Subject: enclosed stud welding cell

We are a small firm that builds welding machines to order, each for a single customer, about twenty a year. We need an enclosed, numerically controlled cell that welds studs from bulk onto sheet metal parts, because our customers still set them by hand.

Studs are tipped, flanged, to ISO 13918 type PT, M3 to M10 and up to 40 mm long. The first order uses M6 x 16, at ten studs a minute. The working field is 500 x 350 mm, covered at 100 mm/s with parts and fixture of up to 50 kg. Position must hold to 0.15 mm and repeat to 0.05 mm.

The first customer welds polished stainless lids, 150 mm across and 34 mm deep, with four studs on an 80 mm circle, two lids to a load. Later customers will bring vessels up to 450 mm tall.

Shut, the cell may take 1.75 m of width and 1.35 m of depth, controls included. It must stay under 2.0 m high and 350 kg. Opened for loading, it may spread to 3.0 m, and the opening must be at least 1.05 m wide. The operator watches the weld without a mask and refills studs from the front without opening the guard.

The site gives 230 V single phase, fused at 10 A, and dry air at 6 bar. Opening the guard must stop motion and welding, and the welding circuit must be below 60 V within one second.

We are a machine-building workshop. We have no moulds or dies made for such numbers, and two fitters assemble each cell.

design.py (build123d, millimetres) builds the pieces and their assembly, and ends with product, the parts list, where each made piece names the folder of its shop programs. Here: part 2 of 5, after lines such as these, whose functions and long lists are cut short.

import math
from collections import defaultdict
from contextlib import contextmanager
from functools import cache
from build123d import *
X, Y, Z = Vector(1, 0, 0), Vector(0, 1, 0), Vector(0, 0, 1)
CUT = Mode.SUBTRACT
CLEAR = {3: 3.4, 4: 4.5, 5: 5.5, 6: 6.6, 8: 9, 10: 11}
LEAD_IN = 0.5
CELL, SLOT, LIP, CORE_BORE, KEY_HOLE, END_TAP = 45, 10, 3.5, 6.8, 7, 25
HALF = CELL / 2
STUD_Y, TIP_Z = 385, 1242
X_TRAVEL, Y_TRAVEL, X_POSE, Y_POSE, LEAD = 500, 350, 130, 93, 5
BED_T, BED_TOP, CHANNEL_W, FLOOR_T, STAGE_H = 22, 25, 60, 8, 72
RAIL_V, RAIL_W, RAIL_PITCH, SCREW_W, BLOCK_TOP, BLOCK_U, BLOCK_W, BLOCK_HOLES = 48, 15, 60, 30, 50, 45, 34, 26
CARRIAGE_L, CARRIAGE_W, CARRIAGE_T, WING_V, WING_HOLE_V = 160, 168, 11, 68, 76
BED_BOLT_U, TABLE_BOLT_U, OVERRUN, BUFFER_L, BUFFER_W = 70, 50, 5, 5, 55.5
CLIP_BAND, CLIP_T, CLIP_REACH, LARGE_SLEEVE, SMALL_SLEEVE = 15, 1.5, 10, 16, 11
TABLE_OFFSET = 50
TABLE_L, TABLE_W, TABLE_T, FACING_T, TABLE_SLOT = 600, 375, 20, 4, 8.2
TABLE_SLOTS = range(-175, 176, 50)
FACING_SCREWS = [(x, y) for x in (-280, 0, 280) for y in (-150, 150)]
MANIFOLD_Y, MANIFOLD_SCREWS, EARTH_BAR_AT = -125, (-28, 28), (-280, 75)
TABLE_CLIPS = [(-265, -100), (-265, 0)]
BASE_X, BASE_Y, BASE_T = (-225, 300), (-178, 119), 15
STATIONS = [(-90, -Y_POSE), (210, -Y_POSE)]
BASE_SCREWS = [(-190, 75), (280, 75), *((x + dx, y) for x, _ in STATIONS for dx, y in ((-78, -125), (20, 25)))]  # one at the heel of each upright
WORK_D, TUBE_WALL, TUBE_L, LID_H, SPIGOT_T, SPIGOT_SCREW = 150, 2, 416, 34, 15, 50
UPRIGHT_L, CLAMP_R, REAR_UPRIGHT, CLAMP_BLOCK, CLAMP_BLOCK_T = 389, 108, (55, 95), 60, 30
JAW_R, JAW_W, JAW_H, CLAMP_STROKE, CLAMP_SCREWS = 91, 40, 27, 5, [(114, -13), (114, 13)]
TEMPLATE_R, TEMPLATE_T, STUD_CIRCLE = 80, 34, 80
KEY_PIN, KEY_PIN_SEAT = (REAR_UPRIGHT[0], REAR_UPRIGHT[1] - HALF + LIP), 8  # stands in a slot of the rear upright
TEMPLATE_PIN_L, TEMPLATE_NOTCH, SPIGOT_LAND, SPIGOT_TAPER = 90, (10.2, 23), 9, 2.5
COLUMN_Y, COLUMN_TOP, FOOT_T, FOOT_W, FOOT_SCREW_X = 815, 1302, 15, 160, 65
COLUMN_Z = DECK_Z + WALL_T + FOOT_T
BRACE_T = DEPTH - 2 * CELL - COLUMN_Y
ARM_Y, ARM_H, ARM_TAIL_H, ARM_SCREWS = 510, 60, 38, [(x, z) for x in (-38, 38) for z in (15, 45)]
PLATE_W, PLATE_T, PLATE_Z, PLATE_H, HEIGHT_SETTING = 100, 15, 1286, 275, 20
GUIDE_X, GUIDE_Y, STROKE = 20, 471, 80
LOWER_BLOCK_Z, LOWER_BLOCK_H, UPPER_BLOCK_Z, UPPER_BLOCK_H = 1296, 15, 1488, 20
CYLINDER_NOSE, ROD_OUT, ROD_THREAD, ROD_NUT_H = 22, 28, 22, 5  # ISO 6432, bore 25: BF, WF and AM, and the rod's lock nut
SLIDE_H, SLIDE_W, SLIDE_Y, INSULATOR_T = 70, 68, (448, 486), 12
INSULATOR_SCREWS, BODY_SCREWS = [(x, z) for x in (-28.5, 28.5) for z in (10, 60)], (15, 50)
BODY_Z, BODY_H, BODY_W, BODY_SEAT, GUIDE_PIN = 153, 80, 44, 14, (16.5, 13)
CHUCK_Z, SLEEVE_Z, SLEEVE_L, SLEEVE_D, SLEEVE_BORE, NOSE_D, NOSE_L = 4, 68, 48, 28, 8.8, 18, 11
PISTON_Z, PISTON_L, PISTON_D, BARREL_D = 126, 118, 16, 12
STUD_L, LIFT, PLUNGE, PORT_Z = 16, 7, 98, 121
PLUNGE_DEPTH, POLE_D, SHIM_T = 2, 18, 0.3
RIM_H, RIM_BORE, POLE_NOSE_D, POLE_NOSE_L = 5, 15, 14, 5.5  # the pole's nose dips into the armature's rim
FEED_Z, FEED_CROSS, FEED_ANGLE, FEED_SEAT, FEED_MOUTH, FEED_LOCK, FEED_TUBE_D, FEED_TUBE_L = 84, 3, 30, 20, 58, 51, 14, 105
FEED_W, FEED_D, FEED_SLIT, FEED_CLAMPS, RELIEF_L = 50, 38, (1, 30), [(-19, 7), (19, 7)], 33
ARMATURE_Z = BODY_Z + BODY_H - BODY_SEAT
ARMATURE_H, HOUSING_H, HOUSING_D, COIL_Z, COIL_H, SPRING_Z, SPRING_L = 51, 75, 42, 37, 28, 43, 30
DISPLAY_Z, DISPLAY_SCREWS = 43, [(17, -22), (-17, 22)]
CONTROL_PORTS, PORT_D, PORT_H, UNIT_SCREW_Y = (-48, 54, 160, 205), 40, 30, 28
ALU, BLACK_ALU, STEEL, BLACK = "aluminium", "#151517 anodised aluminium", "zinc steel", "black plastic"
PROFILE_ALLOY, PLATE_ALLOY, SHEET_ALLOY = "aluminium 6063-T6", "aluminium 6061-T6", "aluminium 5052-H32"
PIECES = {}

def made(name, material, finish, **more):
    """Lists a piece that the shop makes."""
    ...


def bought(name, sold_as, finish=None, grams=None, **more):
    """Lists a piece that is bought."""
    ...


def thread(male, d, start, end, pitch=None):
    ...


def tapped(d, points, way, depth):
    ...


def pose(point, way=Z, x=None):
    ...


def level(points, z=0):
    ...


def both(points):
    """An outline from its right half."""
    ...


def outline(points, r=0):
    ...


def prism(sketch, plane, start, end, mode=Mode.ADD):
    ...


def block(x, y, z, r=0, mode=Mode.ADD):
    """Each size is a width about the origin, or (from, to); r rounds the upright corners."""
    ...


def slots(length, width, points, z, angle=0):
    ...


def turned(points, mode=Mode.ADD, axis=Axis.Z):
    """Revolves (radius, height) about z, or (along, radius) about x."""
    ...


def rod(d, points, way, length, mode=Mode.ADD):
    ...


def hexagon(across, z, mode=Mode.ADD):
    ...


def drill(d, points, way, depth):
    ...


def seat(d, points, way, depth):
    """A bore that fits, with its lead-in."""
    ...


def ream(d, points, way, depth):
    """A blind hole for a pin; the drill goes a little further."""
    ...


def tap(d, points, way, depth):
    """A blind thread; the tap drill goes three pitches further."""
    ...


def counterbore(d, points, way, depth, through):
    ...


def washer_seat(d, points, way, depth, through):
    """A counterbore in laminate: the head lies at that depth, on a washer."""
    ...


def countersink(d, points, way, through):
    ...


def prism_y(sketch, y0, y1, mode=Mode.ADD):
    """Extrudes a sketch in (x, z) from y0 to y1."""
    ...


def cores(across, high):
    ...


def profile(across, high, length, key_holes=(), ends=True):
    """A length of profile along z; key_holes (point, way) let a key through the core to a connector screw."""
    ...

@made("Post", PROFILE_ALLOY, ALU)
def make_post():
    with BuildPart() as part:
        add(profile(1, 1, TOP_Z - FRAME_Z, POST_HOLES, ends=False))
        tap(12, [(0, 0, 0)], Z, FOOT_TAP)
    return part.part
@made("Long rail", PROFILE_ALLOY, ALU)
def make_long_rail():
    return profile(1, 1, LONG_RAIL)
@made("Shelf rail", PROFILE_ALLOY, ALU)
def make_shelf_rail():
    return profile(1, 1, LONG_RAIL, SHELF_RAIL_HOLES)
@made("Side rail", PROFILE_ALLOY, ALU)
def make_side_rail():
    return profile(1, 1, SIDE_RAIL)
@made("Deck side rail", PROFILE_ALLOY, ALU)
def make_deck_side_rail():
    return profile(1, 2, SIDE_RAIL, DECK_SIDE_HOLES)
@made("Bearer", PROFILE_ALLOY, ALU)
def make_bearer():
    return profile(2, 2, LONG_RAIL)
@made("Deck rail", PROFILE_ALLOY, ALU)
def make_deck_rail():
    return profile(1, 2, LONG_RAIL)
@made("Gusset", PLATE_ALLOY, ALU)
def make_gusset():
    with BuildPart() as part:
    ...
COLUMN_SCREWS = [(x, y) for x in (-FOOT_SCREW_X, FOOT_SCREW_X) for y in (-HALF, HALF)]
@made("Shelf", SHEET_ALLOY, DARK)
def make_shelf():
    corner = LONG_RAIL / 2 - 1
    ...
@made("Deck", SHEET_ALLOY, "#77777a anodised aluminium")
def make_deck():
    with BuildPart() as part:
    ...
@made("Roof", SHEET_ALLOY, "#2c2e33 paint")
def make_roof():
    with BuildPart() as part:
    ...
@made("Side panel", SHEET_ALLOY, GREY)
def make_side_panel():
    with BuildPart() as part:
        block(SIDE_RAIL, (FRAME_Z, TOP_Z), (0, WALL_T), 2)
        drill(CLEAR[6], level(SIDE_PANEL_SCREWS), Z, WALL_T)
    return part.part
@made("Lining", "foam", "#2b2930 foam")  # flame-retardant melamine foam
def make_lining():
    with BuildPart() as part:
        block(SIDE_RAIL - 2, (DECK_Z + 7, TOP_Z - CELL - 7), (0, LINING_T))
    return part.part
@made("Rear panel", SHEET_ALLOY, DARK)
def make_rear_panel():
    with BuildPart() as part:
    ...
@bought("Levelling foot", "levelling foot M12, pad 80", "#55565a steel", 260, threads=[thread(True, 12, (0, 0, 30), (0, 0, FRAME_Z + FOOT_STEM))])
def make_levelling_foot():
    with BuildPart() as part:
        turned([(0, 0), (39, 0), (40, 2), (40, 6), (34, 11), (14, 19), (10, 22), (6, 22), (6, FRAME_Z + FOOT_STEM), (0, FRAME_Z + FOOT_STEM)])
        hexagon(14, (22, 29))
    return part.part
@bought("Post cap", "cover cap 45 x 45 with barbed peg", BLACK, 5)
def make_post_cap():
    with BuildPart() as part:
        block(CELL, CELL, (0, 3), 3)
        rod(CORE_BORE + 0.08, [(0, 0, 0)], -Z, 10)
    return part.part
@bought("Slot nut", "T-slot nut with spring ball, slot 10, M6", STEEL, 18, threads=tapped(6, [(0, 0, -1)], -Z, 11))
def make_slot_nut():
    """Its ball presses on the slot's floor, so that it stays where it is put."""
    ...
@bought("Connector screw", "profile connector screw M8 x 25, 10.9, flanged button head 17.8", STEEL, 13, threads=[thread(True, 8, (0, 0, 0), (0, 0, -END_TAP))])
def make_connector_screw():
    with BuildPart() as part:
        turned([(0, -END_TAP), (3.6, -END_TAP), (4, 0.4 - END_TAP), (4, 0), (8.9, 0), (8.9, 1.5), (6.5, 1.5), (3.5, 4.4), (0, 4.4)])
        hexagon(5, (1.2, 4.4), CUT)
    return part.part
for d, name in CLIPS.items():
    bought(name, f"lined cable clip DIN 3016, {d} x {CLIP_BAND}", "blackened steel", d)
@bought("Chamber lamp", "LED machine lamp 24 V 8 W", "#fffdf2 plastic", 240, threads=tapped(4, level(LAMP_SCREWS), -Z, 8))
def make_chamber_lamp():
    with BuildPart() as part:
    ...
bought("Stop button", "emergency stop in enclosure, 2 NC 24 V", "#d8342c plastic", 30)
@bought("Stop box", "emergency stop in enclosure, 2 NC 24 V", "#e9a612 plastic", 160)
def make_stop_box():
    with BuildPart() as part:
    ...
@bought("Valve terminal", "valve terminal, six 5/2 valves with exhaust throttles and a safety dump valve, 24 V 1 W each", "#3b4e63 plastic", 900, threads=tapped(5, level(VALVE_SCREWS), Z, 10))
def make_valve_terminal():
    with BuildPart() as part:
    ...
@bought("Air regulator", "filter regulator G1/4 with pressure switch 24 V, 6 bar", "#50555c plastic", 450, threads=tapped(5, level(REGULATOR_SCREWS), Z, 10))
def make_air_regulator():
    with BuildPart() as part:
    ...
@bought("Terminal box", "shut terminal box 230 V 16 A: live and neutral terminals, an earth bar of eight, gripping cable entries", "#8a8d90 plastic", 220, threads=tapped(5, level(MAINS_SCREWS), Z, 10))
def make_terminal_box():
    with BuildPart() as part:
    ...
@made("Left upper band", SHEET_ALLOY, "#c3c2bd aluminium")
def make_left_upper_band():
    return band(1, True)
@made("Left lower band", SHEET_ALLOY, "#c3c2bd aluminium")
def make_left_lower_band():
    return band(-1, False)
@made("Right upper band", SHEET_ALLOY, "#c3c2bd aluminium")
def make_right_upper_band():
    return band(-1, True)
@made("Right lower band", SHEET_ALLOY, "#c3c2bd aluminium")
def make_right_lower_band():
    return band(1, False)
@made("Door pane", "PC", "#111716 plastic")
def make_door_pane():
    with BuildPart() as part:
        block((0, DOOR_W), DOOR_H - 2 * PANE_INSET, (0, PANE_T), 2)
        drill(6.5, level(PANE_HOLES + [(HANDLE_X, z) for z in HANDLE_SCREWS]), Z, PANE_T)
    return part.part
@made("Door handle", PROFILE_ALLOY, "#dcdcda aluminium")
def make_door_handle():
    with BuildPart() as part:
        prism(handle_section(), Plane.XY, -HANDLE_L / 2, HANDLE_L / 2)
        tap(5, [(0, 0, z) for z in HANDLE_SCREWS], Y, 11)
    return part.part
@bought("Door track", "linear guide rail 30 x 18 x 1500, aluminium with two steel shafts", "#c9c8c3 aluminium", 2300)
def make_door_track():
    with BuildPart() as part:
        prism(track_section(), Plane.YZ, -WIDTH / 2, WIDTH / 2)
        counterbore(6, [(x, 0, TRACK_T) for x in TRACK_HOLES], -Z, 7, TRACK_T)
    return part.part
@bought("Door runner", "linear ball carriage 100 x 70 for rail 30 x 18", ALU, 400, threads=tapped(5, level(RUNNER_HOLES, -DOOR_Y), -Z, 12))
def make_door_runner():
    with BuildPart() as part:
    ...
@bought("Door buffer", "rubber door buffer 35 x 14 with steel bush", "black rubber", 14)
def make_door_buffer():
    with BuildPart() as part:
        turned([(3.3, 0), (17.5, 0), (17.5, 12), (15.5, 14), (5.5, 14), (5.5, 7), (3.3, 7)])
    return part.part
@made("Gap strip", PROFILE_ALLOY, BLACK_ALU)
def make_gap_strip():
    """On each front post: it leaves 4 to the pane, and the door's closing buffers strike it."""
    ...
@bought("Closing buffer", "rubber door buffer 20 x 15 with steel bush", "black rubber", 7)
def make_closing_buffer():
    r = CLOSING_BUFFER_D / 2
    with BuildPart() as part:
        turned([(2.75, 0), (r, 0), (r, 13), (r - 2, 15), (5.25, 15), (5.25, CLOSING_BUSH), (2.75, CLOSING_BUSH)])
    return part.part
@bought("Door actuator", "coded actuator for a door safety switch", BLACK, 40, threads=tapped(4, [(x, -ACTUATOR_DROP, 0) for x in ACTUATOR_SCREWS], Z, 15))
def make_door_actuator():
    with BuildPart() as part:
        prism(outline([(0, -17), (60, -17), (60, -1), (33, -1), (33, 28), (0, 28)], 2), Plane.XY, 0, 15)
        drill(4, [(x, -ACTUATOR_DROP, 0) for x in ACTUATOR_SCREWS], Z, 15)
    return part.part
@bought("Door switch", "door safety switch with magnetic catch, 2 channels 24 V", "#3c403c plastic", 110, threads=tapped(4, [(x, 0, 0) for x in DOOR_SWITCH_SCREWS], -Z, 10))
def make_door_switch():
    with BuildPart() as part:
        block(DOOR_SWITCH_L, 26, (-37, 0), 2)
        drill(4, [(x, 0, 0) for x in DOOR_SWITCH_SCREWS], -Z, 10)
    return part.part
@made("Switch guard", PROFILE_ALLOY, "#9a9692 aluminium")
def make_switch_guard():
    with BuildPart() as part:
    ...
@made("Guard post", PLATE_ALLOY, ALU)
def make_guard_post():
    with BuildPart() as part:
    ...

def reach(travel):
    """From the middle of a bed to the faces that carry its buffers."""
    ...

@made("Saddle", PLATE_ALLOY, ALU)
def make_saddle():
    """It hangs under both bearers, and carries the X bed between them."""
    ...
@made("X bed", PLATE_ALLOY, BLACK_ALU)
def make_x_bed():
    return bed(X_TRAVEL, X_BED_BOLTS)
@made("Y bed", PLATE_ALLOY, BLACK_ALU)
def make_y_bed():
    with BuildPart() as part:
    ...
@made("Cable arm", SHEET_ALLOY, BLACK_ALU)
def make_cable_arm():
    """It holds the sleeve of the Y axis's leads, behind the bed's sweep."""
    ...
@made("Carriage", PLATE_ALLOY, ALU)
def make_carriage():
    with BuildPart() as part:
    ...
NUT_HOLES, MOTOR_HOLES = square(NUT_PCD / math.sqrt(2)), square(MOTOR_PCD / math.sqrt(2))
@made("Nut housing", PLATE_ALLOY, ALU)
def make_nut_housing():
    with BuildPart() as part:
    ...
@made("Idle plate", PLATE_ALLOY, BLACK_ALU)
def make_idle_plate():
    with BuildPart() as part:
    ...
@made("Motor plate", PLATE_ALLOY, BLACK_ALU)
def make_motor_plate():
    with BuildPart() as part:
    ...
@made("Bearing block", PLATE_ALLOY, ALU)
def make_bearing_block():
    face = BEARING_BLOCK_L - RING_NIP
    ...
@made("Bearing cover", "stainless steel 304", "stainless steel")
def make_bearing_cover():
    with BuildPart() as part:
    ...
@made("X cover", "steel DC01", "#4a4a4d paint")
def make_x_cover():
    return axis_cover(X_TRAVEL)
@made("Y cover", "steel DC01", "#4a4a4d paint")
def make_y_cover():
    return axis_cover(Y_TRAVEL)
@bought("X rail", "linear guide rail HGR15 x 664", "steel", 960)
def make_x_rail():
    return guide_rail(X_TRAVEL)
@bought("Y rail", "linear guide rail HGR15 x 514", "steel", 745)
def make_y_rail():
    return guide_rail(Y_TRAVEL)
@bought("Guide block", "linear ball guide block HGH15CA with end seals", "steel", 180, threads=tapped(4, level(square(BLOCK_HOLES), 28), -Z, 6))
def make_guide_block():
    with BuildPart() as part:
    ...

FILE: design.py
def ball_screw(travel):
    end = reach(travel)
    with BuildPart() as part:
        turned([(0, -end - 14), (4.5, -end - 14), (5, -end - 13.5), (5, -end - 12.1), (4.8, -end - 12.1), (4.8, -end - 11), (5, -end - 11), (5, -end - 3), (7.9, -end - 3), (7.9, end + 6), (6, end + 6), (6, end + 34), (5, end + 34), (5, end + 48.5), (4.5, end + 49), (0, end + 49)])
    return part.part


def lock_thread(travel):
    return [thread(True, 12, (0, 0, reach(travel) + 21), (0, 0, reach(travel) + 34), 1)]


@bought("X ball screw", "ball screw 16 x 5 x 743 with flanged nut", "steel", 1080, threads=lock_thread(X_TRAVEL))
def make_x_ball_screw():
    return ball_screw(X_TRAVEL)


@bought("Y ball screw", "ball screw 16 x 5 x 593 with flanged nut", "steel", 850, threads=lock_thread(Y_TRAVEL))
def make_y_ball_screw():
    return ball_screw(Y_TRAVEL)


bought("X ball nut", PIECES["X ball screw"]["bought"], "steel", 190)
bought("Y ball nut", PIECES["Y ball screw"]["bought"], "steel", 190)


@cache
def make_ball_nut():
    with BuildPart() as part:
        turned([(7.95, -10), (24, -10), (24, 0), (14, 0), (14, 31.5), (13.5, 32), (7.95, 32)])
        block(50, 39, 70, mode=Mode.INTERSECT)
        drill(CLEAR[5], level(NUT_HOLES), -Z, 10)
    return part.part


@cache
def make_ring(bore, outside, width):
    with BuildPart() as part:
        turned([(bore / 2, 0), (outside / 2, 0), (outside / 2, width), (bore / 2, width)])
    return part.part


bought("Thrust bearing inner", "angular contact ball bearing 7001, 12 x 28 x 8", "steel", 8)
bought("Thrust bearing outer", "angular contact ball bearing 7001, 12 x 28 x 8", "steel", 16)
bought("Idle bearing inner", "BEARING 6000")
bought("Idle bearing outer", "BEARING 6000")


@bought("Circlip", "circlip DIN 471 10 x 1", "blackened steel", 0.4, flexible=True)
def make_circlip():
    with BuildPart() as part:
        add(make_ring(9.6, 13.5, 1))
        block((0, 10), 1.5, (0, 1), mode=CUT)
    return part.part


@bought("Lock nut", "bearing lock nut M12x1", "blackened steel", 12, threads=[thread(False, 12, (0, 0, 0), (0, 0, 10), 1)])
def make_lock_nut():
    with BuildPart() as part:
        rod(16.5, [(0, 0, 0)], Z, 3)
        hexagon(17, (3, 10))
        drill(12, [(0, 0, 0)], Z, 10)
    return part.part


@bought("Coupling", "bellows clamp coupling 30 x 33, bores 10 and 14", ALU, 55)
def make_coupling():
    bellows = [point for z in (12, 15, 18) for point in ((15, z), (12, z), (12, z + 1.5), (15, z + 1.5))]
    with BuildPart() as part:
        turned([(5, 0), (15, 0), *bellows, (15, 33), (7, 33), (7, 16), (5, 16)])
    return part.part


SERVO = "AC servo motor 200 W 0.64 Nm 3000 rpm with encoder, flange 60"


@bought("Servo motor", SERVO, "#202022 paint", 700)
def make_servo_motor():
    with BuildPart() as part:
        block(60, 60, (-62, 0), 3)
        drill(13, level(MOTOR_HOLES, -7), -Z, 60)
        for x, y in MOTOR_HOLES:
            block(tuple(sorted((0.9 * x, 1.4 * x))), tuple(sorted((0.9 * y, 1.4 * y))), (-62, -7), mode=CUT)
        rod(54, [(0, 0, -62)], -Z, 18)
        rod(50, [(0, 0, 0)], Z, 3)
        block((-42, -29), 16, (-40, -20), 2)
        block((-40, -25), 14, (-78, -64), 2)
        drill(CLEAR[5], level(MOTOR_HOLES), -Z, 7)
        drill(14.1, [(0, 0, 3)], -Z, 60)
    return part.part


@bought("Servo shaft", SERVO, "steel", 150)
def make_servo_shaft():
    with BuildPart() as part:
        turned([(0, -56), (7, -56), (7, 29.5), (6.5, 30), (0, 30)])
    return part.part


@bought("Axis buffer", "rubber buffer 10 x 5, stud M4", "black rubber", 2, threads=[thread(True, 4, (0, 0, 0), (0, 0, -7))])
def make_axis_buffer():
    with BuildPart() as part:
        turned([(0, -7), (2, -7), (2, 0), (5, 0), (5, BUFFER_L - 1), (4, BUFFER_L), (0, BUFFER_L)])
    return part.part


@bought("Axis switch", "inductive proximity switch 24 V, 4 mm on all metals", "#d9821c plastic", 20)
def make_axis_switch():
    with BuildPart() as part:
        block(18, 10, (0, BLOCK_TOP - BED_TOP - 1.5), 1)
        counterbore(3, [(0, 0, 24)], -Z, 10, 24)
    return part.part


# Table and fixture
TABLE_BOLTS = [(x, y - TABLE_OFFSET) for x in (-WING_HOLE_V, WING_HOLE_V) for y in (-TABLE_BOLT_U, TABLE_BOLT_U)]


@cache
def table_section():
    t_slot = outline(both([(7.5, TABLE_T - 11), (7.5, TABLE_T - 4), (TABLE_SLOT / 2, TABLE_T - 4), (TABLE_SLOT / 2, TABLE_T + 1)]))
    with BuildSketch() as section:
        Rectangle(TABLE_W, TABLE_T, align=(Align.CENTER, Align.MIN))
        with Locations(*[(y, 0) for y in TABLE_SLOTS]):
            add(t_slot, mode=CUT)
    return section.sketch


@made("Slotted plate", PROFILE_ALLOY, ALU)
def make_slotted_plate():
    with BuildPart() as part:
        prism(table_section(), Plane.YZ, -TABLE_L / 2, TABLE_L / 2)
        counterbore(6, level(TABLE_BOLTS, TABLE_T), -Z, 7, TABLE_T)
        drill(5.05, [(x, -TABLE_OFFSET, 0) for x in (-WING_HOLE_V, WING_HOLE_V)], Z, TABLE_T)
        tap(4, level(FACING_SCREWS, TABLE_T), -Z, 10)
        tap(6, level(TABLE_CLIPS), Z, 11)
        tap(5, [(-TABLE_L / 2, MANIFOLD_Y + y, TABLE_T / 2) for y in MANIFOLD_SCREWS], X, 12)
    return part.part


@made("Table facing", "phenolic laminate", "#8c4a32 plastic")
def make_table_facing():
    with BuildPart() as part:
        block(TABLE_L, TABLE_W, (0, FACING_T), 2)
        slots(TABLE_L - 24, 9, [(0, y) for y in TABLE_SLOTS[1:-1]], (0, FACING_T))
        countersink(4, level(FACING_SCREWS, FACING_T), -Z, FACING_T)
    return part.part


@bought("Table nut", "T-slot nut, slot 8, M6", STEEL, 9, threads=tapped(6, [(0, 0, -1)], -Z, 8))
def make_table_nut():
    with BuildPart() as part:
        block(16, 14, (-9, -4))
        block(16, 7.8, (-4, -1))
        drill(6, [(0, 0, 0)], -Z, 9)
    return part.part


@bought("Stop pin", "ceramic stop pin 12 x 15, stud M6", "white ceramic", 10, threads=[thread(True, 6, (0, 0, 0), (0, 0, -12))])
def make_stop_pin():
    with BuildPart() as part:
        turned([(0, -12), (3, -12), (3, 0), (6, 0), (6, 14), (5, 15), (0, 15)])
    return part.part


MANIFOLD_PORTS = (-16.5, -5.5, 5.5, 16.5)


@made("Air manifold", PLATE_ALLOY, ALU)
def make_air_manifold():
    with BuildPart() as part:
        block(70, 30, (0, 25), 1)
        drill(CLEAR[5], [(x, 0, 0) for x in MANIFOLD_SCREWS], Z, 25)
        drill(5, [(x, 0, 25) for x in MANIFOLD_PORTS], -Z, 7)
        drill(4.2, [(x, 0, 25) for x in MANIFOLD_PORTS], -Z, 17)
        drill(5, [(x, 15, 12) for x in MANIFOLD_PORTS], -Y, 7)
        drill(4.2, [(x, 15, 12) for x in MANIFOLD_PORTS], -Y, 15)
    return part.part


@bought("Air fitting", "push-in fitting M5 for 4 mm tube", "brass", 5, threads=[thread(True, 5, (0, 0, 0), (0, 0, -4))])
def make_air_fitting():
    with BuildPart() as part:
        turned([(1.2, -4), (2.5, -4), (2.5, 0), (4, 0), (4, 14), (4.6, 14), (4.6, 16), (2, 16), (2, 5), (1.2, 5)])
        hexagon(9, (0, 4))
        drill(2.4, [(0, 0, 0)], Z, 5)
    return part.part


EARTH_BAR_SCREWS, EARTH_LUGS, EARTH_BAR_T, BUSH_D, BUSH_FLANGE = (-50, 50), range(-32, 33, 16), 12, 8, 2


@made("Earth bar", "copper", "copper")
def make_earth_bar():
    with BuildPart() as part:
        block(20, 120, (0, EARTH_BAR_T), 2)
        drill(BUSH_D + 0.2, [(0, y, 0) for y in EARTH_BAR_SCREWS], Z, EARTH_BAR_T)
        drill(6, [(0, y, 0) for y in EARTH_LUGS], Z, EARTH_BAR_T)
    return part.part


@bought("Insulating bush", "insulating shoulder bush for M6, 8 x 12, glass-filled polyamide", "#d9d4c0 plastic", 1)  # it keeps the bar's screws, and so the table, out of the welding circuit
def make_insulating_bush():
    with BuildPart() as part:
        turned([(3.1, -EARTH_BAR_T), (BUSH_D / 2, -EARTH_BAR_T), (BUSH_D / 2, 0), (7, 0), (7, BUSH_FLANGE), (3.1, BUSH_FLANGE)])
    return part.part


@bought("Cable lug", "tubular cable lug 25 mm2, M6", "copper", 12)
def make_cable_lug():
    with BuildPart() as part:
        block((-7, 12), 13, (0, 3), 2)
        rod(10, [(10, 0, 5)], X, 16)
        drill(6.4, [(0, 0, 0)], Z, 3)
    return part.part


UPRIGHTS = [(x + dx, y + dy) for x, y in STATIONS for dx, dy in ((-CLAMP_R, 0), REAR_UPRIGHT)]
bought("Key pin", "grooved pin ISO 8740 10 x 16", "steel", 10)
bought("Template pin", f"grooved pin ISO 8740 10 x {TEMPLATE_PIN_L}", "steel", 55)  # it keys the clamp arm to its upright, and the template to the arm
KEY_PINS = [(x + KEY_PIN[0], y + KEY_PIN[1]) for x, y in STATIONS]
SPIGOT_SCREWS = [(x, y + dy) for x, y in STATIONS for dy in (-SPIGOT_SCREW, SPIGOT_SCREW)]
TUBE_SEAT = WORK_D - 2 * TUBE_WALL - 0.4


@made("Fixture base", "phenolic laminate", "#b25c37 plastic")
def make_fixture_base():
    with BuildPart() as part:
        block(BASE_X, BASE_Y, (0, BASE_T), 3)
        washer_seat(6, level(BASE_SCREWS, BASE_T), -Z, 7, BASE_T)
        drill(9.92, level(KEY_PINS, BASE_T), -Z, KEY_PIN_SEAT)
        washer_seat(8, level(UPRIGHTS), Z, 5, BASE_T)
        washer_seat(6, level(SPIGOT_SCREWS), Z, 7, BASE_T)
    return part.part


@made("Upright", PROFILE_ALLOY, ALU)
def make_upright():
    return profile(1, 1, UPRIGHT_L)


@made("Lower spigot", PLATE_ALLOY, ALU, threads=tapped(10, [(0, 0, 0)], Z, SPIGOT_T))
def make_lower_spigot():
    with BuildPart() as part:
        turned([(5, 0), (TUBE_SEAT / 2, 0), (TUBE_SEAT / 2, SPIGOT_T - 1), (TUBE_SEAT / 2 - 1, SPIGOT_T), (5, SPIGOT_T)])
        drill(6, [(0, y, 0) for y in (-SPIGOT_SCREW, SPIGOT_SCREW)], Z, SPIGOT_T)
    return part.part


@made("Fixture cylinder", "stainless steel 304", "polished stainless steel")
def make_fixture_cylinder():
    return make_ring(WORK_D - 2 * TUBE_WALL, WORK_D, TUBE_L)


@made("Upper spigot", PLATE_ALLOY, ALU)
def make_upper_spigot():
    """Only a short land locates the work, so that a tilted lid can't jam on it."""
    r, top = TUBE_SEAT / 2, LID_H + 1
    with BuildPart() as part:
        turned([(5.5, -10), (r - 1, -10), (r, -9), (r, 0), (WORK_D / 2, 0), (WORK_D / 2, 2.5), (r, 2.5), (r, SPIGOT_LAND), (r - SPIGOT_TAPER, top - 2), (r - SPIGOT_TAPER - 2, top), (15, top), (15, 15), (5.5, 15)])
    return part.part


@bought("Workpiece", "workpiece: drawn stainless lid 150 x 34", "polished stainless steel", 520, prop=True)
def make_workpiece():
    r = WORK_D / 2
    with BuildPart() as part:
        turned([(r - 2, 0), (r, 0), (r, LID_H), (0, LID_H), (0, LID_H - 2), (r - 2, LID_H - 2)])
    return part.part


@made("Template", "PA6", "#d9caa6 plastic")
def make_template():
    with BuildPart() as part:
        with BuildSketch():
            add(outline([(-TEMPLATE_R, 0), (TEMPLATE_R, 0), (TEMPLATE_R, TEMPLATE_R), (-TEMPLATE_R, TEMPLATE_R)]))
            fillet(vertices().group_by(Axis.Y)[-1], 10)
            Circle(TEMPLATE_R)
        extrude(amount=TEMPLATE_T)
        drill(WORK_D + 0.6, [(0, 0, 0)], Z, 3)
        slots(20 + TEMPLATE_NOTCH[0], TEMPLATE_NOTCH[0], [(KEY_PIN[0], KEY_PIN[1] + 10)], (0, TEMPLATE_NOTCH[1]), 90)
        drill(25, [at.position for at in PolarLocations(STUD_CIRCLE / 2, 4)], Z, TEMPLATE_T)
    return part.part


def clamp_carrier(points, upright):
    with BuildPart() as part:
        prism(outline(points, 7), Plane.XY, 0, CLAMP_BLOCK_T)
        washer_seat(8, [(*upright, CLAMP_BLOCK_T)], -Z, 21, CLAMP_BLOCK_T)
        tap(4, level(CLAMP_SCREWS, CLAMP_BLOCK_T), -Z, 14)
    return part.part


@made("Clamp block", "phenolic laminate", "#a3a67c plastic")
def make_clamp_block():
    return clamp_carrier([(CLAMP_R + x * CLAMP_BLOCK / 2, y * CLAMP_BLOCK / 2) for x, y in ((-1, -1), (1, -1), (1, 1), (-1, 1))], (CLAMP_R, 0))


@made("Clamp arm", "phenolic laminate", "#a3a67c plastic")
def make_clamp_arm():
    inner, outer, side, (x, y) = CLAMP_R - CLAMP_BLOCK / 2, CLAMP_R + CLAMP_BLOCK / 2, CLAMP_BLOCK / 2, REAR_UPRIGHT
    with BuildPart() as part:
        add(clamp_carrier([(inner, -side), (outer, -side), (outer, side), (x + HALF, y + HALF), (x - HALF, y + HALF), (x - HALF, y - HALF), (60, 58), (inner, 25)], REAR_UPRIGHT))
        drill(9.92, [(*KEY_PIN, 0)], Z, CLAMP_BLOCK_T)
    return part.part


JAW_LUG, LUG_RISER_Z, LUG_RISER_TAP, LUG_RISER_SCREWS = (83, -JAW_W / 2, -6), (24, 44), (66, 60), [(86, -13), (86, 13)]


# Jaw and lug riser lie about the axis of the work, at the height of their cylinder's rod
@made("Jaw", "copper", "copper")
def make_jaw():
    with BuildPart() as part:
        block((WORK_D / 2 - 5, JAW_R), JAW_W, JAW_H)
        drill(WORK_D, [(0, 0, -JAW_H)], Z, 2 * JAW_H)
        tap(6, [(JAW_R, 0, 0)], -X, 9)
        tap(6, [JAW_LUG], Y, 9)
        tap(4, level(LUG_RISER_SCREWS, JAW_H / 2), -Z, 11)
    return part.part


@made("Lug riser", "copper", "copper")
def make_lug_riser():
    with BuildPart() as part:
        prism(outline([(55, -JAW_W / 2), (JAW_R, -JAW_W / 2), (JAW_R, 42), (72, 66), (55, 66)]), Plane.XY, JAW_H / 2, LUG_RISER_Z[1])
        drill(2 * TEMPLATE_R + 6, [(0, 0, 0)], Z, LUG_RISER_Z[1])
        block((0, JAW_R), (JAW_W / 2, 66), (JAW_H / 2, LUG_RISER_Z[0]), mode=CUT)
        tap(6, [(*LUG_RISER_TAP, LUG_RISER_Z[1])], -Z, 10)
        drill(CLEAR[4], level(LUG_RISER_SCREWS), Z, LUG_RISER_Z[1])
    return part.part


# The jaw meets the work at half of the cylinder's stroke
CLAMP_CYLINDER = "short-stroke air cylinder 16 x 10, non-rotating, spring return, 6 bar"
CLAMP_FACE = JAW_R + CLAMP_STROKE
CLAMP_PORT = CLAMP_FACE + 28


@bought("Clamp cylinder", CLAMP_CYLINDER, "#c4c5c7 aluminium", 90)
def make_clamp_cylinder():
    with BuildPart() as part:
        block((CLAMP_FACE, CLAMP_FACE + 36), 36, (-14, 14), 4)
        rod(9, [(CLAMP_PORT, 0, 14)], Z, 8)
        counterbore(4, level(CLAMP_SCREWS, 14), -Z, 5, 28)
        drill(8.06, [(CLAMP_FACE, 0, 0)], X, 12)
        drill(16, [(CLAMP_FACE + 12 - CLAMP_STROKE, 0, 0)], X, 8 + 2 * CLAMP_STROKE)
    return part.part


@bought("Clamp rod", CLAMP_CYLINDER, "steel", 20, threads=[thread(True, 6, (JAW_R, 0, 0), (JAW_R - 8, 0, 0))])
def make_clamp_rod():
    with BuildPart() as part:
        turned([(JAW_R - 8, 0), (JAW_R - 8, 3), (JAW_R, 3), (JAW_R, 4), (CLAMP_FACE + 12, 4), (CLAMP_FACE + 12, 7.97), (CLAMP_FACE + 20, 7.97), (CLAMP_FACE + 20, 0)], axis=Axis.X)
    return part.part


# Column and head slide
@made("Column", PROFILE_ALLOY, ALU)
def make_column():
    return profile(2, 2, COLUMN_TOP - COLUMN_Z)


@made("Column foot", PLATE_ALLOY, ALU)
def make_column_foot():
    with BuildPart() as part:
        block(FOOT_W, 2 * CELL, (0, FOOT_T), 3)
        counterbore(8, level(cores(2, 2)), Z, 8.5, FOOT_T)
        counterbore(6, level(COLUMN_SCREWS, FOOT_T), -Z, 7, FOOT_T)
    return part.part


@made("Column brace", PLATE_ALLOY, ALU)
def make_column_brace():
    with BuildPart() as part:
        block(FOOT_W, 30, (0, BRACE_T), 3)
        counterbore(6, [(x, 0, BRACE_T) for x in (-HALF, HALF)], -Z, BRACE_T - 25, BRACE_T)
        counterbore(6, [(x, 0, 0) for x in (-FOOT_SCREW_X, FOOT_SCREW_X)], Z, BRACE_T - 25, BRACE_T)
    return part.part


ARM_FRONT = ARM_Y - COLUMN_Y


@made("Arm", PLATE_ALLOY, BLACK_ALU)
def make_arm():
    with BuildPart() as part:
        prism(outline([(ARM_FRONT, 0), (CELL, 0), (CELL, ARM_TAIL_H), (-130, ARM_H), (ARM_FRONT, ARM_H)]), Plane.YZ, -CELL, CELL)
        block(66, (ARM_FRONT + 25, -CELL - 15), (0, 35), 11, CUT)
        counterbore(8, level(cores(2, 2), ARM_H), -Z, ARM_H - 28, ARM_H)
        tap(6, [(x, ARM_FRONT, z) for x, z in ARM_SCREWS], Y, 18)
    return part.part


PLATE_Y = ARM_Y - PLATE_T
BLOCK_SCREW_Z = (LOWER_BLOCK_Z + LOWER_BLOCK_H / 2, UPPER_BLOCK_Z + UPPER_BLOCK_H / 2)


@made("Slide plate", PLATE_ALLOY, "#d6d5d2 aluminium")
def make_slide_plate():
    """Its z points to the front; the arm runs in the groove behind."""
    middle = COLUMN_TOP + ARM_H / 2 - PLATE_Z
    with BuildPart() as part:
        block(PLATE_W, (0, PLATE_H), (-3, PLATE_T))
        block(2 * CELL + 0.1, (0, PLATE_H), (-3, 0), mode=CUT)
        slots(ARM_H / 2 + 2 * HEIGHT_SETTING + 6, CLEAR[6], [(x, middle) for x in sorted({x for x, _ in ARM_SCREWS})], (0, PLATE_T), 90)
        counterbore(5, [(x, z - PLATE_Z, 0) for x in (-GUIDE_X, GUIDE_X) for z in BLOCK_SCREW_Z], Z, 6, PLATE_T)
    return part.part


def rod_block(height, d):
    with BuildPart() as part:
        block(62, (-17, PLATE_Y - GUIDE_Y), (0, height), 1)
        seat(d, [(x, 0, height) for x in (-GUIDE_X, GUIDE_X)], -Z, height)
        tap(5, [(x, PLATE_Y - GUIDE_Y, height / 2) for x in (-GUIDE_X, GUIDE_X)], -Y, 12)
    return part.part


@made("Lower rod block", PLATE_ALLOY, ALU, threads=tapped(8, [(0, 0, 0)], Z, LOWER_BLOCK_H))
def make_lower_rod_block():
    with BuildPart() as part:
        add(rod_block(LOWER_BLOCK_H, 9.97))
        drill(8, [(0, 0, 0)], Z, LOWER_BLOCK_H)
    return part.part


@made("Upper rod block", PLATE_ALLOY, ALU)
def make_upper_rod_block():
    with BuildPart() as part:
        add(rod_block(UPPER_BLOCK_H, 10.02))
        drill(22, [(0, 0, 0)], Z, UPPER_BLOCK_H)  # ISO 6432 nose, M22 x 1.5
    return part.part

GUIDE_L = UPPER_BLOCK_Z + UPPER_BLOCK_H - LOWER_BLOCK_Z - 1
bought("Guide rod", f"hardened ground shaft 10 h6 x {GUIDE_L}", "#4a4a4c steel", 130)
bought("Slide bushing", "linear ball bushing LM10LUU, 10 x 19 x 55", "steel", 62)
bought("Piston bushing", "linear ball bushing KH1630, 16 x 24 x 30", "steel", 28)


@cache
def make_pin(d, length):
    with BuildPart() as part:
        rod(d, [(0, 0, 0)], Z, length)
        chamfer(part.edges().filter_by(GeomType.CIRCLE), LEAD_IN)
    return part.part


@made("Slide carriage", PLATE_ALLOY, ALU)
def make_slide_carriage():
    front = SLIDE_Y[0] - GUIDE_Y
    with BuildPart() as part:
        block(SLIDE_W, (front, SLIDE_Y[1] - GUIDE_Y), (0, SLIDE_H), 1)
        seat(18.97, [(x, 0, SLIDE_H) for x in (-GUIDE_X, GUIDE_X)], -Z, SLIDE_H)
        drill(10, [(0, 0, SLIDE_H)], -Z, 20)  # ISO 6432 rod end, M10 x 1.25
        drill(8.8, [(0, 0, SLIDE_H)], -Z, 24)
        tap(5, [(x, front, z) for x, z in INSULATOR_SCREWS], Y, 10)
    return part.part


SLIDE_CYLINDER = "air cylinder ISO 6432, 25 x 80, 6 bar, with two throttles, piloted check valve and two reed switches"
CYLINDER_PORTS, REED_Z, REED_L, CYLINDER_FLOOR = (8, 133), (27, 99), 18, 17
CYLINDER_ROOF, ROD_END = CYLINDER_FLOOR + STROKE + 12, ROD_OUT + ROD_THREAD


@bought("Slide cylinder", SLIDE_CYLINDER, "#c9cacc stainless steel", 330, threads=[thread(True, 22, (0, 0, 0), (0, 0, -CYLINDER_NOSE), 1.5)])
def make_slide_cylinder():
    with BuildPart() as part:
        turned([(5.03, -CYLINDER_NOSE), (11, -CYLINDER_NOSE), (11, 0), (15, 0), (15, 15), (13.5, 15), (13.5, 121), (15, 121), (15, 144), (11, 148), (0, 148),
                (0, CYLINDER_ROOF), (12.5, CYLINDER_ROOF), (12.5, CYLINDER_FLOOR), (5.03, CYLINDER_FLOOR)])
        rod(13, [(13, 0, z) for z in CYLINDER_PORTS], X, 24)
        rod(10, [(28, 0, CYLINDER_PORTS[0])], Z, 20)
        rod(10, [(28, 0, CYLINDER_PORTS[1])], Y, 20)
        for z in REED_Z:
            block(8, (-19, -13), (z, z + REED_L), 1)
    return part.part


@bought("Slide rod", SLIDE_CYLINDER, "steel", 110, threads=[thread(True, 10, (0, 0, -ROD_OUT), (0, 0, -ROD_END), 1.25)])
def make_slide_rod():
    with BuildPart() as part:
        turned([(0, -ROD_END), (5, -ROD_END), (5, CYLINDER_FLOOR + STROKE), (12.47, CYLINDER_FLOOR + STROKE), (12.47, CYLINDER_ROOF), (0, CYLINDER_ROOF)])
    return part.part


@bought("Rod nut", "ISO4035 M10x1.25")
def make_rod_nut():
    with BuildPart() as part:
        hexagon(16, (0, ROD_NUT_H))
        drill(10, [(0, 0, 0)], Z, ROD_NUT_H)
    return part.part


BODY_BACK = SLIDE_Y[0] - INSULATOR_T - STUD_Y
SLIDE_Z = UPPER_BLOCK_Z + UPPER_BLOCK_H - ROD_OUT - ROD_NUT_H - SLIDE_H


@made("Insulator", "phenolic laminate", "#c9c3a5 plastic")
def make_insulator():
    with BuildPart() as part:
        block(SLIDE_W + 2, (0, SLIDE_H), (0, INSULATOR_T), 2)
        drill(CLEAR[5], level(INSULATOR_SCREWS), Z, INSULATOR_T)
        washer_seat(6, [(0, z, 0) for z in BODY_SCREWS], Z, 6.5, INSULATOR_T)
    return part.part


# Welding head
@made("Head body", PLATE_ALLOY, BLACK_ALU, threads=[thread(False, 36, (0, 0, BODY_H), (0, 0, BODY_H - BODY_SEAT + 4), 1.5)])
def make_head_body():
    with BuildPart() as part:
        block(BODY_W, (-BODY_W / 2, BODY_BACK), (0, BODY_H), 2)
        seat(23.97, [(0, 0, 0)], Z, BODY_H)
        drill(36, [(0, 0, BODY_H)], -Z, BODY_SEAT - 4)
        drill(34.5, [(0, 0, BODY_H)], -Z, BODY_SEAT)
        drill(4.1, [(*GUIDE_PIN, 0)], Z, 22)
        tap(6, [(0, BODY_BACK, SLIDE_Z + z - TIP_Z - BODY_Z) for z in BODY_SCREWS], -Y, 13)
        tap(3, [(x, -BODY_W / 2, DISPLAY_Z + z) for x, z in DISPLAY_SCREWS], Y, 7)
        drill(4, [(0, -BODY_W / 2, BODY_H - BODY_SEAT + 2.5)], Y, 7)  # the display's probe sees the armature through it
    return part.part


PISTON_NOSE, PISTON_THREAD, SEAL_LEAD = 4, 18, (0.4, 1.5)  # the plunger's seal slips in over this lead
PISTON_GROUND = (PISTON_THREAD + 2, ARMATURE_Z - PISTON_Z - 3)


@made("Piston", "steel C45", "steel", threads=[thread(True, 16, (0, 0, PISTON_NOSE), (0, 0, PISTON_THREAD), 1), thread(True, 16, (0, 0, PISTON_L - 3), (0, 0, ARMATURE_Z - PISTON_Z - 1), 1)])
def make_piston():
    """The plunger's barrel; its plain nose seats in the feed block. It carries no welding current."""
    r, bore, core = PISTON_D / 2, BARREL_D / 2, PISTON_D / 2 - 0.7
    with BuildPart() as part:
        turned([(bore, 0), (core, 0), (core, PISTON_NOSE), (r, PISTON_NOSE + 0.7), (r, PISTON_L - 3.7), (core, PISTON_L - 3), (core, PISTON_L), (bore + SEAL_LEAD[0], PISTON_L), (bore, PISTON_L - SEAL_LEAD[1])])
    return part.part


PLUNGER_L, PLUNGER_SEAT, PIN_SEAT_D, SEAL_Z, SEAL_GROOVE = PISTON_L - PLUNGE, 8, 4.97, 14, 9.5
PLUNGER_R, PUSH_PIN_L = BARREL_D / 2 - 0.08, PISTON_Z - STUD_L + PLUNGER_SEAT
bought("Push pin", f"hardened ground pin 5 m6 x {PUSH_PIN_L}", "steel", 18)


@made("Plunger", "steel C45", "steel")
def make_plunger():
    groove = SEAL_GROOVE / 2
    with BuildPart() as part:
        turned([(PIN_SEAT_D / 2, 0), (3.7, 0), (3.7, 4), (PLUNGER_R, 4), (PLUNGER_R, SEAL_Z - 1), (groove, SEAL_Z - 1), (groove, SEAL_Z + 1), (PLUNGER_R, SEAL_Z + 1), (PLUNGER_R, PLUNGER_L - 0.5), (PLUNGER_R - 0.5, PLUNGER_L), (0, PLUNGER_L),
                (0, PLUNGER_SEAT + 1), (2.4, PLUNGER_SEAT + 1), (2.4, PLUNGER_SEAT), (PIN_SEAT_D / 2, PLUNGER_SEAT)])
    return part.part


@bought("Plunger seal", "ORING 9x1.5")
def make_plunger_seal():
    with BuildPart() as part:
        Torus(5.25, 0.75)
    return part.part


PIN_WAY, PIN_SEAL_D, PIN_SEAL_H, SLEEVE_LIP, LIP_BORE = 5.1, 7.5, 2, 2, 5.2  # the push pin's seal lies in the feed block, on the guide sleeve's lip


@bought("Pin seal", "ORING 5x1.5")
def make_pin_seal():
    with BuildPart() as part:
        Torus(3.25, 0.75)
    return part.part


# Studs are M3 to M10, to 40 long. Chuck, guide sleeve, feed tube, hose, bowl, chute, slider and escapement lid are changed with their diameter
# (the plunger too below M6); these are for M6 of 16 to 40. A shorter stud takes a push pin that is longer by as much.
# An M6 shank of 5.79 to 5.97 springs each jaw by 0.2 to 0.29. Its flange spreads them by 1.05 on a ramp of 5 degrees.
CHUCK_L, CHUCK_SLIT, CHUCK_BORE, CHUCK_RAMP, CHUCK_WAY, CHUCK_MOUTH, JAW_D, SHANK_D = SLEEVE_Z - CHUCK_Z, 49.5, 5.4, (6, 21), 8, 9.6, 11.5, 14


@made("Chuck", "phosphor bronze", "phosphor bronze")
def make_chuck():
    """Drawn as made: the stud springs its jaws open."""
    with BuildPart() as part:
        turned([(CHUCK_BORE / 2, 0), (4.5, 0), (JAW_D / 2, 12), (JAW_D / 2, CHUCK_SLIT + 1), (SHANK_D / 2, CHUCK_SLIT + 3), (SHANK_D / 2, CHUCK_L - 4), (8.4, CHUCK_L - 4), (8.4, CHUCK_L),
                (CHUCK_MOUTH / 2, CHUCK_L), (CHUCK_WAY / 2, CHUCK_L - 2), (CHUCK_WAY / 2, CHUCK_RAMP[1]), (CHUCK_BORE / 2, CHUCK_RAMP[0])])
        block(20, 0.8, (0, CHUCK_SLIT), mode=CUT)
        block(0.8, 20, (0, CHUCK_SLIT), mode=CUT)
    return part.part


NUT_FLATS, SCREW_FLATS = (22, 8), (17, 4)  # across, high


def flats(across, high, top):
    for side in ((-across, -across / 2), (across / 2, across)):
        block(2 * across, side, (top - high, top), mode=CUT)


@made("Chuck nut", "stainless steel 303", "stainless steel", threads=[thread(False, NOSE_D, (0, 0, 19), (0, 0, 9), 1)])
def make_chuck_nut():
    r = NOSE_D / 2
    with BuildPart() as part:
        turned([(SHANK_D / 2 + 0.05, 0), (9, 0), (12, 6), (12, 18.5), (11.5, 19), (r, 19), (r, 9), (r - 0.5, 9), (r - 0.5, 6), (SHANK_D / 2 + 0.05, 6)])
        flats(*NUT_FLATS, 19)
    return part.part


FEED_WAY, RELIEF_WAY = (Vector(-math.sin(math.radians(a)), 0, math.cos(math.radians(a))) for a in (FEED_ANGLE, FEED_ANGLE / 2))
FEED_SIDE, TUBE_BORE, DRILL_POINT = Y.cross(FEED_WAY), FEED_TUBE_D + 0.05, 0.3  # a drill's point, by its diameter
SLEEVE_TOP, SOCKET_Z, FEED_PORT_Z, RISER_X = SLEEVE_Z + SLEEVE_L - FEED_Z, PISTON_Z - FEED_Z, PORT_Z - FEED_Z, 4.8


def feed_point(along, aside=0):
    return Z * FEED_CROSS + FEED_WAY * along + FEED_SIDE * aside


FEED_H, SLEEVE_FOOT = feed_point(FEED_MOUTH, 11).Z, Z * (SLEEVE_Z - FEED_Z)


def pointed(d, point, way, depth):
    """A slanting hole with the drill's point."""
    drill(d, [point], way, depth)
    with Locations(pose(point + way * depth, way)):
        Cone(d / 2, 0, DRILL_POINT * d, align=(Align.CENTER, Align.CENTER, Align.MIN), mode=CUT)


# The welding current passes from the lug through this block's slit clamp into the guide sleeve, and from its face into the chuck
@made("Feed block", PLATE_ALLOY, "#1c1c1e nickel", threads=[thread(False, PISTON_D, (0, 0, FEED_H), (0, 0, SOCKET_Z + 3), 1)])
def make_feed_block():
    heel, right, back = feed_point(FEED_MOUTH, -11), FEED_W / 2, FEED_D / 2
    with BuildPart() as part:
        prism_y(outline([(-right, 0), (right, 0), (right, FEED_H), (feed_point(FEED_MOUTH, 11).X, FEED_H), (heel.X, heel.Z)]), -back, back)
        seat(SLEEVE_D + 0.02, [(0, 0, 0)], Z, SLEEVE_TOP)
        drill(PISTON_D, [(0, 0, FEED_H)], -Z, FEED_H - SOCKET_Z - 3)
        drill(PISTON_D - 1, [(0, 0, FEED_H)], -Z, FEED_H - SOCKET_Z)
        drill(PIN_WAY, [(0, 0, SLEEVE_TOP)], Z, SOCKET_Z - SLEEVE_TOP)
        drill(PIN_SEAL_D, [(0, 0, SLEEVE_TOP)], Z, PIN_SEAL_H)
        pointed(TUBE_BORE, feed_point(FEED_MOUTH), -FEED_WAY, FEED_MOUTH - FEED_SEAT)
        drill(5, [feed_point(FEED_LOCK) - Y * back], Y, back)
        drill(5, [(right, 0, FEED_PORT_Z)], -X, 6)  # the air that lifts the plunger
        drill(4.2, [(right, 0, FEED_PORT_Z)], -X, 9)
        drill(2, [(right, 0, FEED_PORT_Z)], -X, right - RISER_X + 0.5)
        drill(2, [(RISER_X, 0, SOCKET_Z)], -Z, SOCKET_Z - FEED_PORT_Z + 0.5)
        ream(4, [(*GUIDE_PIN, FEED_H)], -Z, 11)
        tap(6, [(0, back, FEED_PORT_Z)], -Y, 10.5)
        counterbore(5, [(x, -back, z) for x, z in FEED_CLAMPS], Y, 5.5, back)
        drill(5, [(x, 0, z) for x, z in FEED_CLAMPS], Y, back)
        block(2 * FEED_W, FEED_SLIT[0], (0, FEED_SLIT[1]), mode=CUT)
    return part.part


@made("Guide sleeve", "brass C360", "brass", threads=[thread(True, NOSE_D, (0, 0, SLEEVE_FOOT.Z), (0, 0, SLEEVE_FOOT.Z + NOSE_L - 2), 1)])
def make_guide_sleeve():
    """It turns the stud into the chuck's axis by two bends of 15 degrees; the feed tube, seated in its side, keys it to the block."""
    foot, r, nose, bore, lip = SLEEVE_FOOT.Z, SLEEVE_D / 2, NOSE_D / 2, SLEEVE_BORE / 2, LIP_BORE / 2
    with BuildPart() as part:
        turned([(bore, foot), (nose - 0.7, foot), (nose, foot + 0.7), (nose, foot + NOSE_L - 2), (nose - 0.7, foot + NOSE_L - 2), (nose - 0.7, foot + NOSE_L), (r, foot + NOSE_L), (r, SLEEVE_TOP - 0.5), (r - 0.5, SLEEVE_TOP),
                (lip, SLEEVE_TOP), (lip, SLEEVE_TOP - SLEEVE_LIP), (bore, SLEEVE_TOP - SLEEVE_LIP)])
        pointed(TUBE_BORE, feed_point(FEED_MOUTH), -FEED_WAY, FEED_MOUTH - FEED_SEAT)
        drill(SLEEVE_BORE, [feed_point(FEED_MOUTH)], -FEED_WAY, FEED_MOUTH)
        pointed(SLEEVE_BORE, SLEEVE_FOOT - RELIEF_WAY * 2, RELIEF_WAY, RELIEF_L + 2)
    return part.part


@made("Feed tube", "brass C260", "brass")
def make_feed_tube():
    return make_ring(8, FEED_TUBE_D, FEED_TUBE_L)


@bought("Hose coupling", "push-in reducer for 14 and 10 mm tube, bore 8", BLACK, 11)
def make_hose_coupling():
    grip = FEED_TUBE_D / 2 - 0.04
    with BuildPart() as part:
        turned([(grip, -14), (10, -14), (10, 0), (8, 3), (8, 17), (5, 17), (5, 2), (4, 2), (4, 0), (grip, 0)])
    return part.part


@bought("Hose union", "push-in union for 10 mm tube, bore 8, nickel-plated brass", "chrome", 30)
def make_hose_union():
    r = LARGE_SLEEVE / 2
    with BuildPart() as part:
        turned([(4, -2), (5, -2), (5, -20), (r, -20), (r, 20), (5, 20), (5, 2), (4, 2)])
    return part.part


@bought("Lock knob", "knurled thumb screw M5 x 16, knob 26", "#d9343e plastic", 9, threads=[thread(True, 5, (0, 0, 0), (0, 0, 16))])
def make_lock_knob():
    with BuildPart() as part:
        turned([(0, 0), (2.5, 0), (2.5, 16), (6, 16), (6, 20), (13, 22), (13, 29), (10, 32), (0, 33)])
    return part.part


@made("Armature", "free-cutting steel 11SMnPb30", "steel", threads=[thread(False, 16, (0, 0, 0), (0, 0, 22), 1)])
def make_armature():
    """Its rim reaches toward the pole, and so it pulls from the start of a long lift."""
    top, rim = PISTON_Z + PISTON_L - ARMATURE_Z, ARMATURE_H + RIM_H
    with BuildPart() as part:
        turned([(8, 0), (14, 0), (14, 3), (11, 3), (11, top + 4), (POLE_D / 2, top + 4), (POLE_D / 2, rim), (RIM_BORE / 2, rim), (RIM_BORE / 2, ARMATURE_H),
                (4.5, ARMATURE_H), (4.5, SPRING_Z), (2.025, SPRING_Z), (2.025, top), (7.5, top), (7.5, top - 3), (8, top - 3)])
    return part.part


AIR_PIPE_Z, AIR_PIPE_L = 27, 95  # it brings the plunger's air down through the adjuster
bought("Pole shim", "shim washer DIN 988 9 x 15 x 0.3, non-magnetic stainless", "stainless steel", 0.3)


@made("Air pipe", "brass C260", "brass")
def make_air_pipe():
    return make_ring(2, 4, AIR_PIPE_L)


@bought("Tube union", "push-in union for 4 mm tube", BLACK, 3)
def make_tube_union():
    with BuildPart() as part:
        turned([(1.96, -12), (4.5, -12), (4.5, 14), (2, 14), (2, 2), (1.2, 2), (1.2, 0), (1.96, 0)])
    return part.part


# It lifts the piston against the plunge spring and its own weight
@bought("Lift coil", "lifting solenoid coil 24 V 96 W, 5% duty, 19 x 30 x 28", "copper", 75)
def make_lift_coil():
    return make_ring(POLE_D + 1, 29.9, COIL_H)


HOUSING_ROOF = COIL_Z + COIL_H


@made("Coil housing", "free-cutting steel 11SMnPb30", "blackened steel", threads=[thread(True, 36, (0, 0, 4.5), (0, 0, BODY_SEAT - 2.5), 1.5), thread(False, POLE_D, (0, 0, HOUSING_H), (0, 0, HOUSING_ROOF), 1)])
def make_coil_housing():
    r = HOUSING_D / 2
    with BuildPart() as part:
        turned([(15, 4.5), (17, 4.5), (18, 5.5), (18, BODY_SEAT - 2.5), (16.9, BODY_SEAT - 2.5), (16.9, BODY_SEAT), (r, BODY_SEAT), (r, HOUSING_H - 4), (r - 2, HOUSING_H - 4), (r - 2, HOUSING_H - 0.5), (r - 2.5, HOUSING_H), (POLE_D / 2, HOUSING_H), (POLE_D / 2, HOUSING_ROOF), (15, HOUSING_ROOF)])
        drill(4, [(0, r, HOUSING_ROOF + 3)], -Y, r)
        drill(4.5, [(0, r, COIL_Z - 3)], -Y, r)
    return part.part


POLE_Z = ARMATURE_H + SHIM_T + LIFT


@made("Lift screw", "free-cutting steel 11SMnPb30", "steel", threads=[thread(True, POLE_D, (0, 0, POLE_NOSE_L), (0, 0, 22), 1), thread(False, 10, (0, 0, 33), (0, 0, 12), 1)])
def make_lift_screw():
    """Its face is the magnet's pole; each turn in takes 1 off the lift. The knob is knurled."""
    r = POLE_D / 2
    with BuildPart() as part:
        turned([(4.5, 0), (POLE_NOSE_D / 2, 0), (POLE_NOSE_D / 2, POLE_NOSE_L), (r - 0.7, POLE_NOSE_L), (r, POLE_NOSE_L + 0.7), (r, 25), (14.5, 25), (15, 25.5), (15, 32.5), (14.5, 33), (5, 33), (5, 12), (4.5, 12)])
    return part.part


@made("Spring screw", "brass C360", "brass", threads=[thread(True, 10, (0, 0, 0), (0, 0, 19), 1)])
def make_spring_screw():
    with BuildPart() as part:
        turned([(2.5, 0), (4.3, 0), (5, 0.7), (5, 22), (10, 22), (10, 26.5), (9.5, 27), (2.5, 27)])
        flats(*SCREW_FLATS, 27)
    return part.part


SPRING = {"wire": 0.9, "outer": 8.5, "active_coils": 12, "free_length": 43, "fitted_length": SPRING_L}


@made("Plunge spring", "spring steel", "steel")
def make_plunge_spring():
    return make_ring(SPRING["outer"] - 2 * SPRING["wire"], SPRING["outer"], SPRING_L)


@made("Adjuster cap", "acetal (POM)", "#4b4c50 plastic")
def make_adjuster_cap():
    r = HOUSING_D / 2
    with BuildPart() as part:
        turned([(r - 2.03, 0), (r, 0), (r, 31), (r - 2, 33), (5, 33), (5, 30), (r - 2.03, 30)])
    return part.part


@bought("Travel display", "digital travel display 24 V with inductive probe", "#d5d6d8 plastic", 70)
def make_travel_display():
    with BuildPart() as part:
        block(52, 56, (0, 18), 2)
        block((-18, 4), (-20, -9), (17, 18), mode=CUT)
        counterbore(3, level(DISPLAY_SCREWS, 18), -Z, 8, 18)
    return part.part


bought("Display digits", PIECES["Travel display"]["bought"], "#e0203c plastic", 2)


@cache
def make_slab(length, width, t):
    with BuildPart() as part:
        block(length, width, (0, t))
    return part.part


@bought("Stud", "welding stud ISO 13918 PT M6 x 16", "copper", 4)
def make_stud():
    with BuildPart() as part:
        turned([(0, 0), (0.4, 0), (0.4, 0.7), (3.75, 0.9), (3.75, 1.7), (3, 1.7), (3, STUD_L), (0, STUD_L)])
    return part.part


# Panel parts: thread, pitch, depth behind the panel, and the outline in front of it
BUTTON = [(10, 0), (10, 3), (8, 4), (7.5, 6), (0, 6.5)]
LENS = [(4, 0), (4, 1.5), (2.5, 3), (0, 3.5)]
COUPLING = [(8, 0), (8, 6), (6, 6), (6, 12), (7.5, 12), (7.5, 26), (4, 26), (4, 10), (0, 10)]

PANEL_PARTS = {
    "Black button": ("push button 16 mm, 24 V", BLACK, 16, 1, 30, BUTTON),
    "Grey button": ("push button 16 mm, 24 V, grey", "#9a9a9a plastic", 16, 1, 30, BUTTON),
    "Red button": ("push button 16 mm, 24 V, red", "#8e2a24 plastic", 16, 1, 30, BUTTON),
    "Blue button": ("push button 16 mm, 24 V, blue", "#2f7fd0 plastic", 16, 1, 30, BUTTON),
    "Lamp": ("LED indicator 6 mm, 24 V, red", "#e03a55 plastic", 6, 0.75, 12, LENS),
    "Green lamp": ("LED indicator 6 mm, 24 V, green", "#2f9a5a plastic", 6, 0.75, 12, LENS),
    "Fuse holder": ("panel fuse holder 12 mm with fuse 5 x 20, 230 V 6.3 A slow", BLACK, 12, 1, 30, [(7.5, 0), (7.5, 3), (6, 3), (6, 8), (0, 8)]),
    "Knob": ("potentiometer 10k with knob 26", BLACK, 12, 1, 20, [(13, 0), (13, 4), (10, 5), (9, 17), (0, 17)]),
    "Joystick": ("two-axis joystick 22 mm, 5 V, with potentiometers", BLACK, 22, 1, 40, [(28, 0), (28, 5), (20, 8), (21, 12), (15, 15), (16, 19), (10, 22), (10, 26), (5, 29), (5, 40), (9, 46), (10, 58), (7, 64), (0, 65)]),
    "Key switch": ("key switch 22 mm, 24 V", "chrome", 22, 1, 35, [(15, 0), (15, 5), (11, 7), (11, 11), (0, 11)]),
    "Main switch": ("main switch 22 mm, 230 V 16 A, red on yellow", "#a51c20 plastic", 22, 1, 40, [(20, 0), (20, 3), (23, 3), (23, 11), (20, 14), (0, 14)]),
    "Welding socket": ("welding panel socket 35-50 for 13 mm pin, 300 A", "#231c19 plastic", 22, 1, 35, [(15, 0), (15, 6), (13, 8), (6.5, 8), (6.5, -20), (0, -20)]),
    "Control socket": ("round control socket, 12 pins, 250 V 10 A", BLACK, 22, 1, 25, [(17, 0), (17, 3), (13, 3), (13, 14), (10, 14), (10, 4), (0, 4)]),
    "Air coupling": ("bulkhead air coupling NW 5, brass", "brass", 12, 1, 20, COUPLING),
    "Gas coupling": ("bulkhead gas coupling NW 5, nickel", "chrome", 12, 1, 20, COUPLING),
    "Breaker": ("thermal circuit breaker 230 V 10 A, 12 mm bush, with insulating boot", BLACK, 12, 1, 45, [(7, 0), (7, 4), (4, 4), (4, 12), (0, 12)]),
    "Conduit fitting": ("conduit fitting M25 for conduit 28", "#8a919b plastic", 25, 1.5, 10, [(17, 0), (17, 28), (14.2, 28), (14.2, 5), (10, 5), (10, -10)]),
    "Cable gland": ("cable gland EN 62444 M16x1.5", "#8a8d90 plastic", 16, 1.5, 10, [(11, 0), (11, 16), (8, 21), (5.5, 21), (5.5, -10)]),
}
RING_NUT_T, PLUG_L = 4, 65
PLUG_THREADS = {"Welding socket": [thread(False, 13, (0, 0, 8), (0, 0, -12), 1.5)],  # a keyed twist lock
                "Control socket": [thread(False, 20, (0, 0, 14), (0, 0, 5), 1)]}
RING_NUTS = {name: "Gland nut" if name == "Cable gland" else f"Ring nut M{part[2]}" for name, part in PANEL_PARTS.items()}
for name, (sold_as, finish, d, pitch, depth, _) in PANEL_PARTS.items():
    bought(name, sold_as, finish, d * d // 20, threads=[thread(True, d, (0, 0, 0), (0, 0, -min(depth, 14)), pitch), *PLUG_THREADS.get(name, ())])
    bought(RING_NUTS[name], f"panel nut M{d}x{pitch}", STEEL, d // 4, threads=[thread(False, d, (0, 0, 0), (0, 0, RING_NUT_T), pitch)])


def panel_hole(name):
    return PANEL_PARTS[name][2] + 0.3


@cache
def make_panel_part(name):
    _, _, d, _, depth, front = PANEL_PARTS[name]
    with BuildPart() as part:
        turned([*([] if front[-1][0] else [(0, -depth)]), (d / 2, -depth), (d / 2, 0), *front])
        if name == "Main switch":
            block(9, 42, (14, 26), 3)
    return part.part


@cache
def make_ring_nut(d):
    with BuildPart() as part:
        hexagon(d + 4, (0, RING_NUT_T))
        drill(d, [(0, 0, 0)], Z, RING_NUT_T)
    return part.part


@bought("Welding plug", "welding cable plug 35-50, 13 mm pin, 300 A", "black rubber", 110, threads=[thread(True, 13, (0, 0, 8), (0, 0, -10), 1.5)])
def make_welding_plug():
    with BuildPart() as part:
        turned([(0, -10), (6.5, -10), (6.5, 8), (14, 8), (14, 40), (8, PLUG_L), (0, PLUG_L)])
    return part.part


@bought("Control plug", "round control plug, 12 pins, 250 V 10 A", BLACK, 30, threads=[thread(True, 20, (0, 0, 14), (0, 0, 6), 1)])
def make_control_plug():
    with BuildPart() as part:
        turned([(0, 6), (10, 6), (10, 14), (13, 14), (13, 28), (10, 30), (10, 50), (7, PLUG_L), (0, PLUG_L)])
    return part.part


bought("Small grommet", "rubber grommet for a 16 mm hole", "black rubber", 1)
bought("Large grommet", f"rubber grommet for a {PORT_D} mm hole", "black rubber", 4)
bought("Hose grommet", "rubber grommet for a 20 mm hole in 1.5 mm sheet", "black rubber", 1)
bought("Deck grommet", "oval rubber grommet for a 90 x 40 slot", "black rubber", 8)
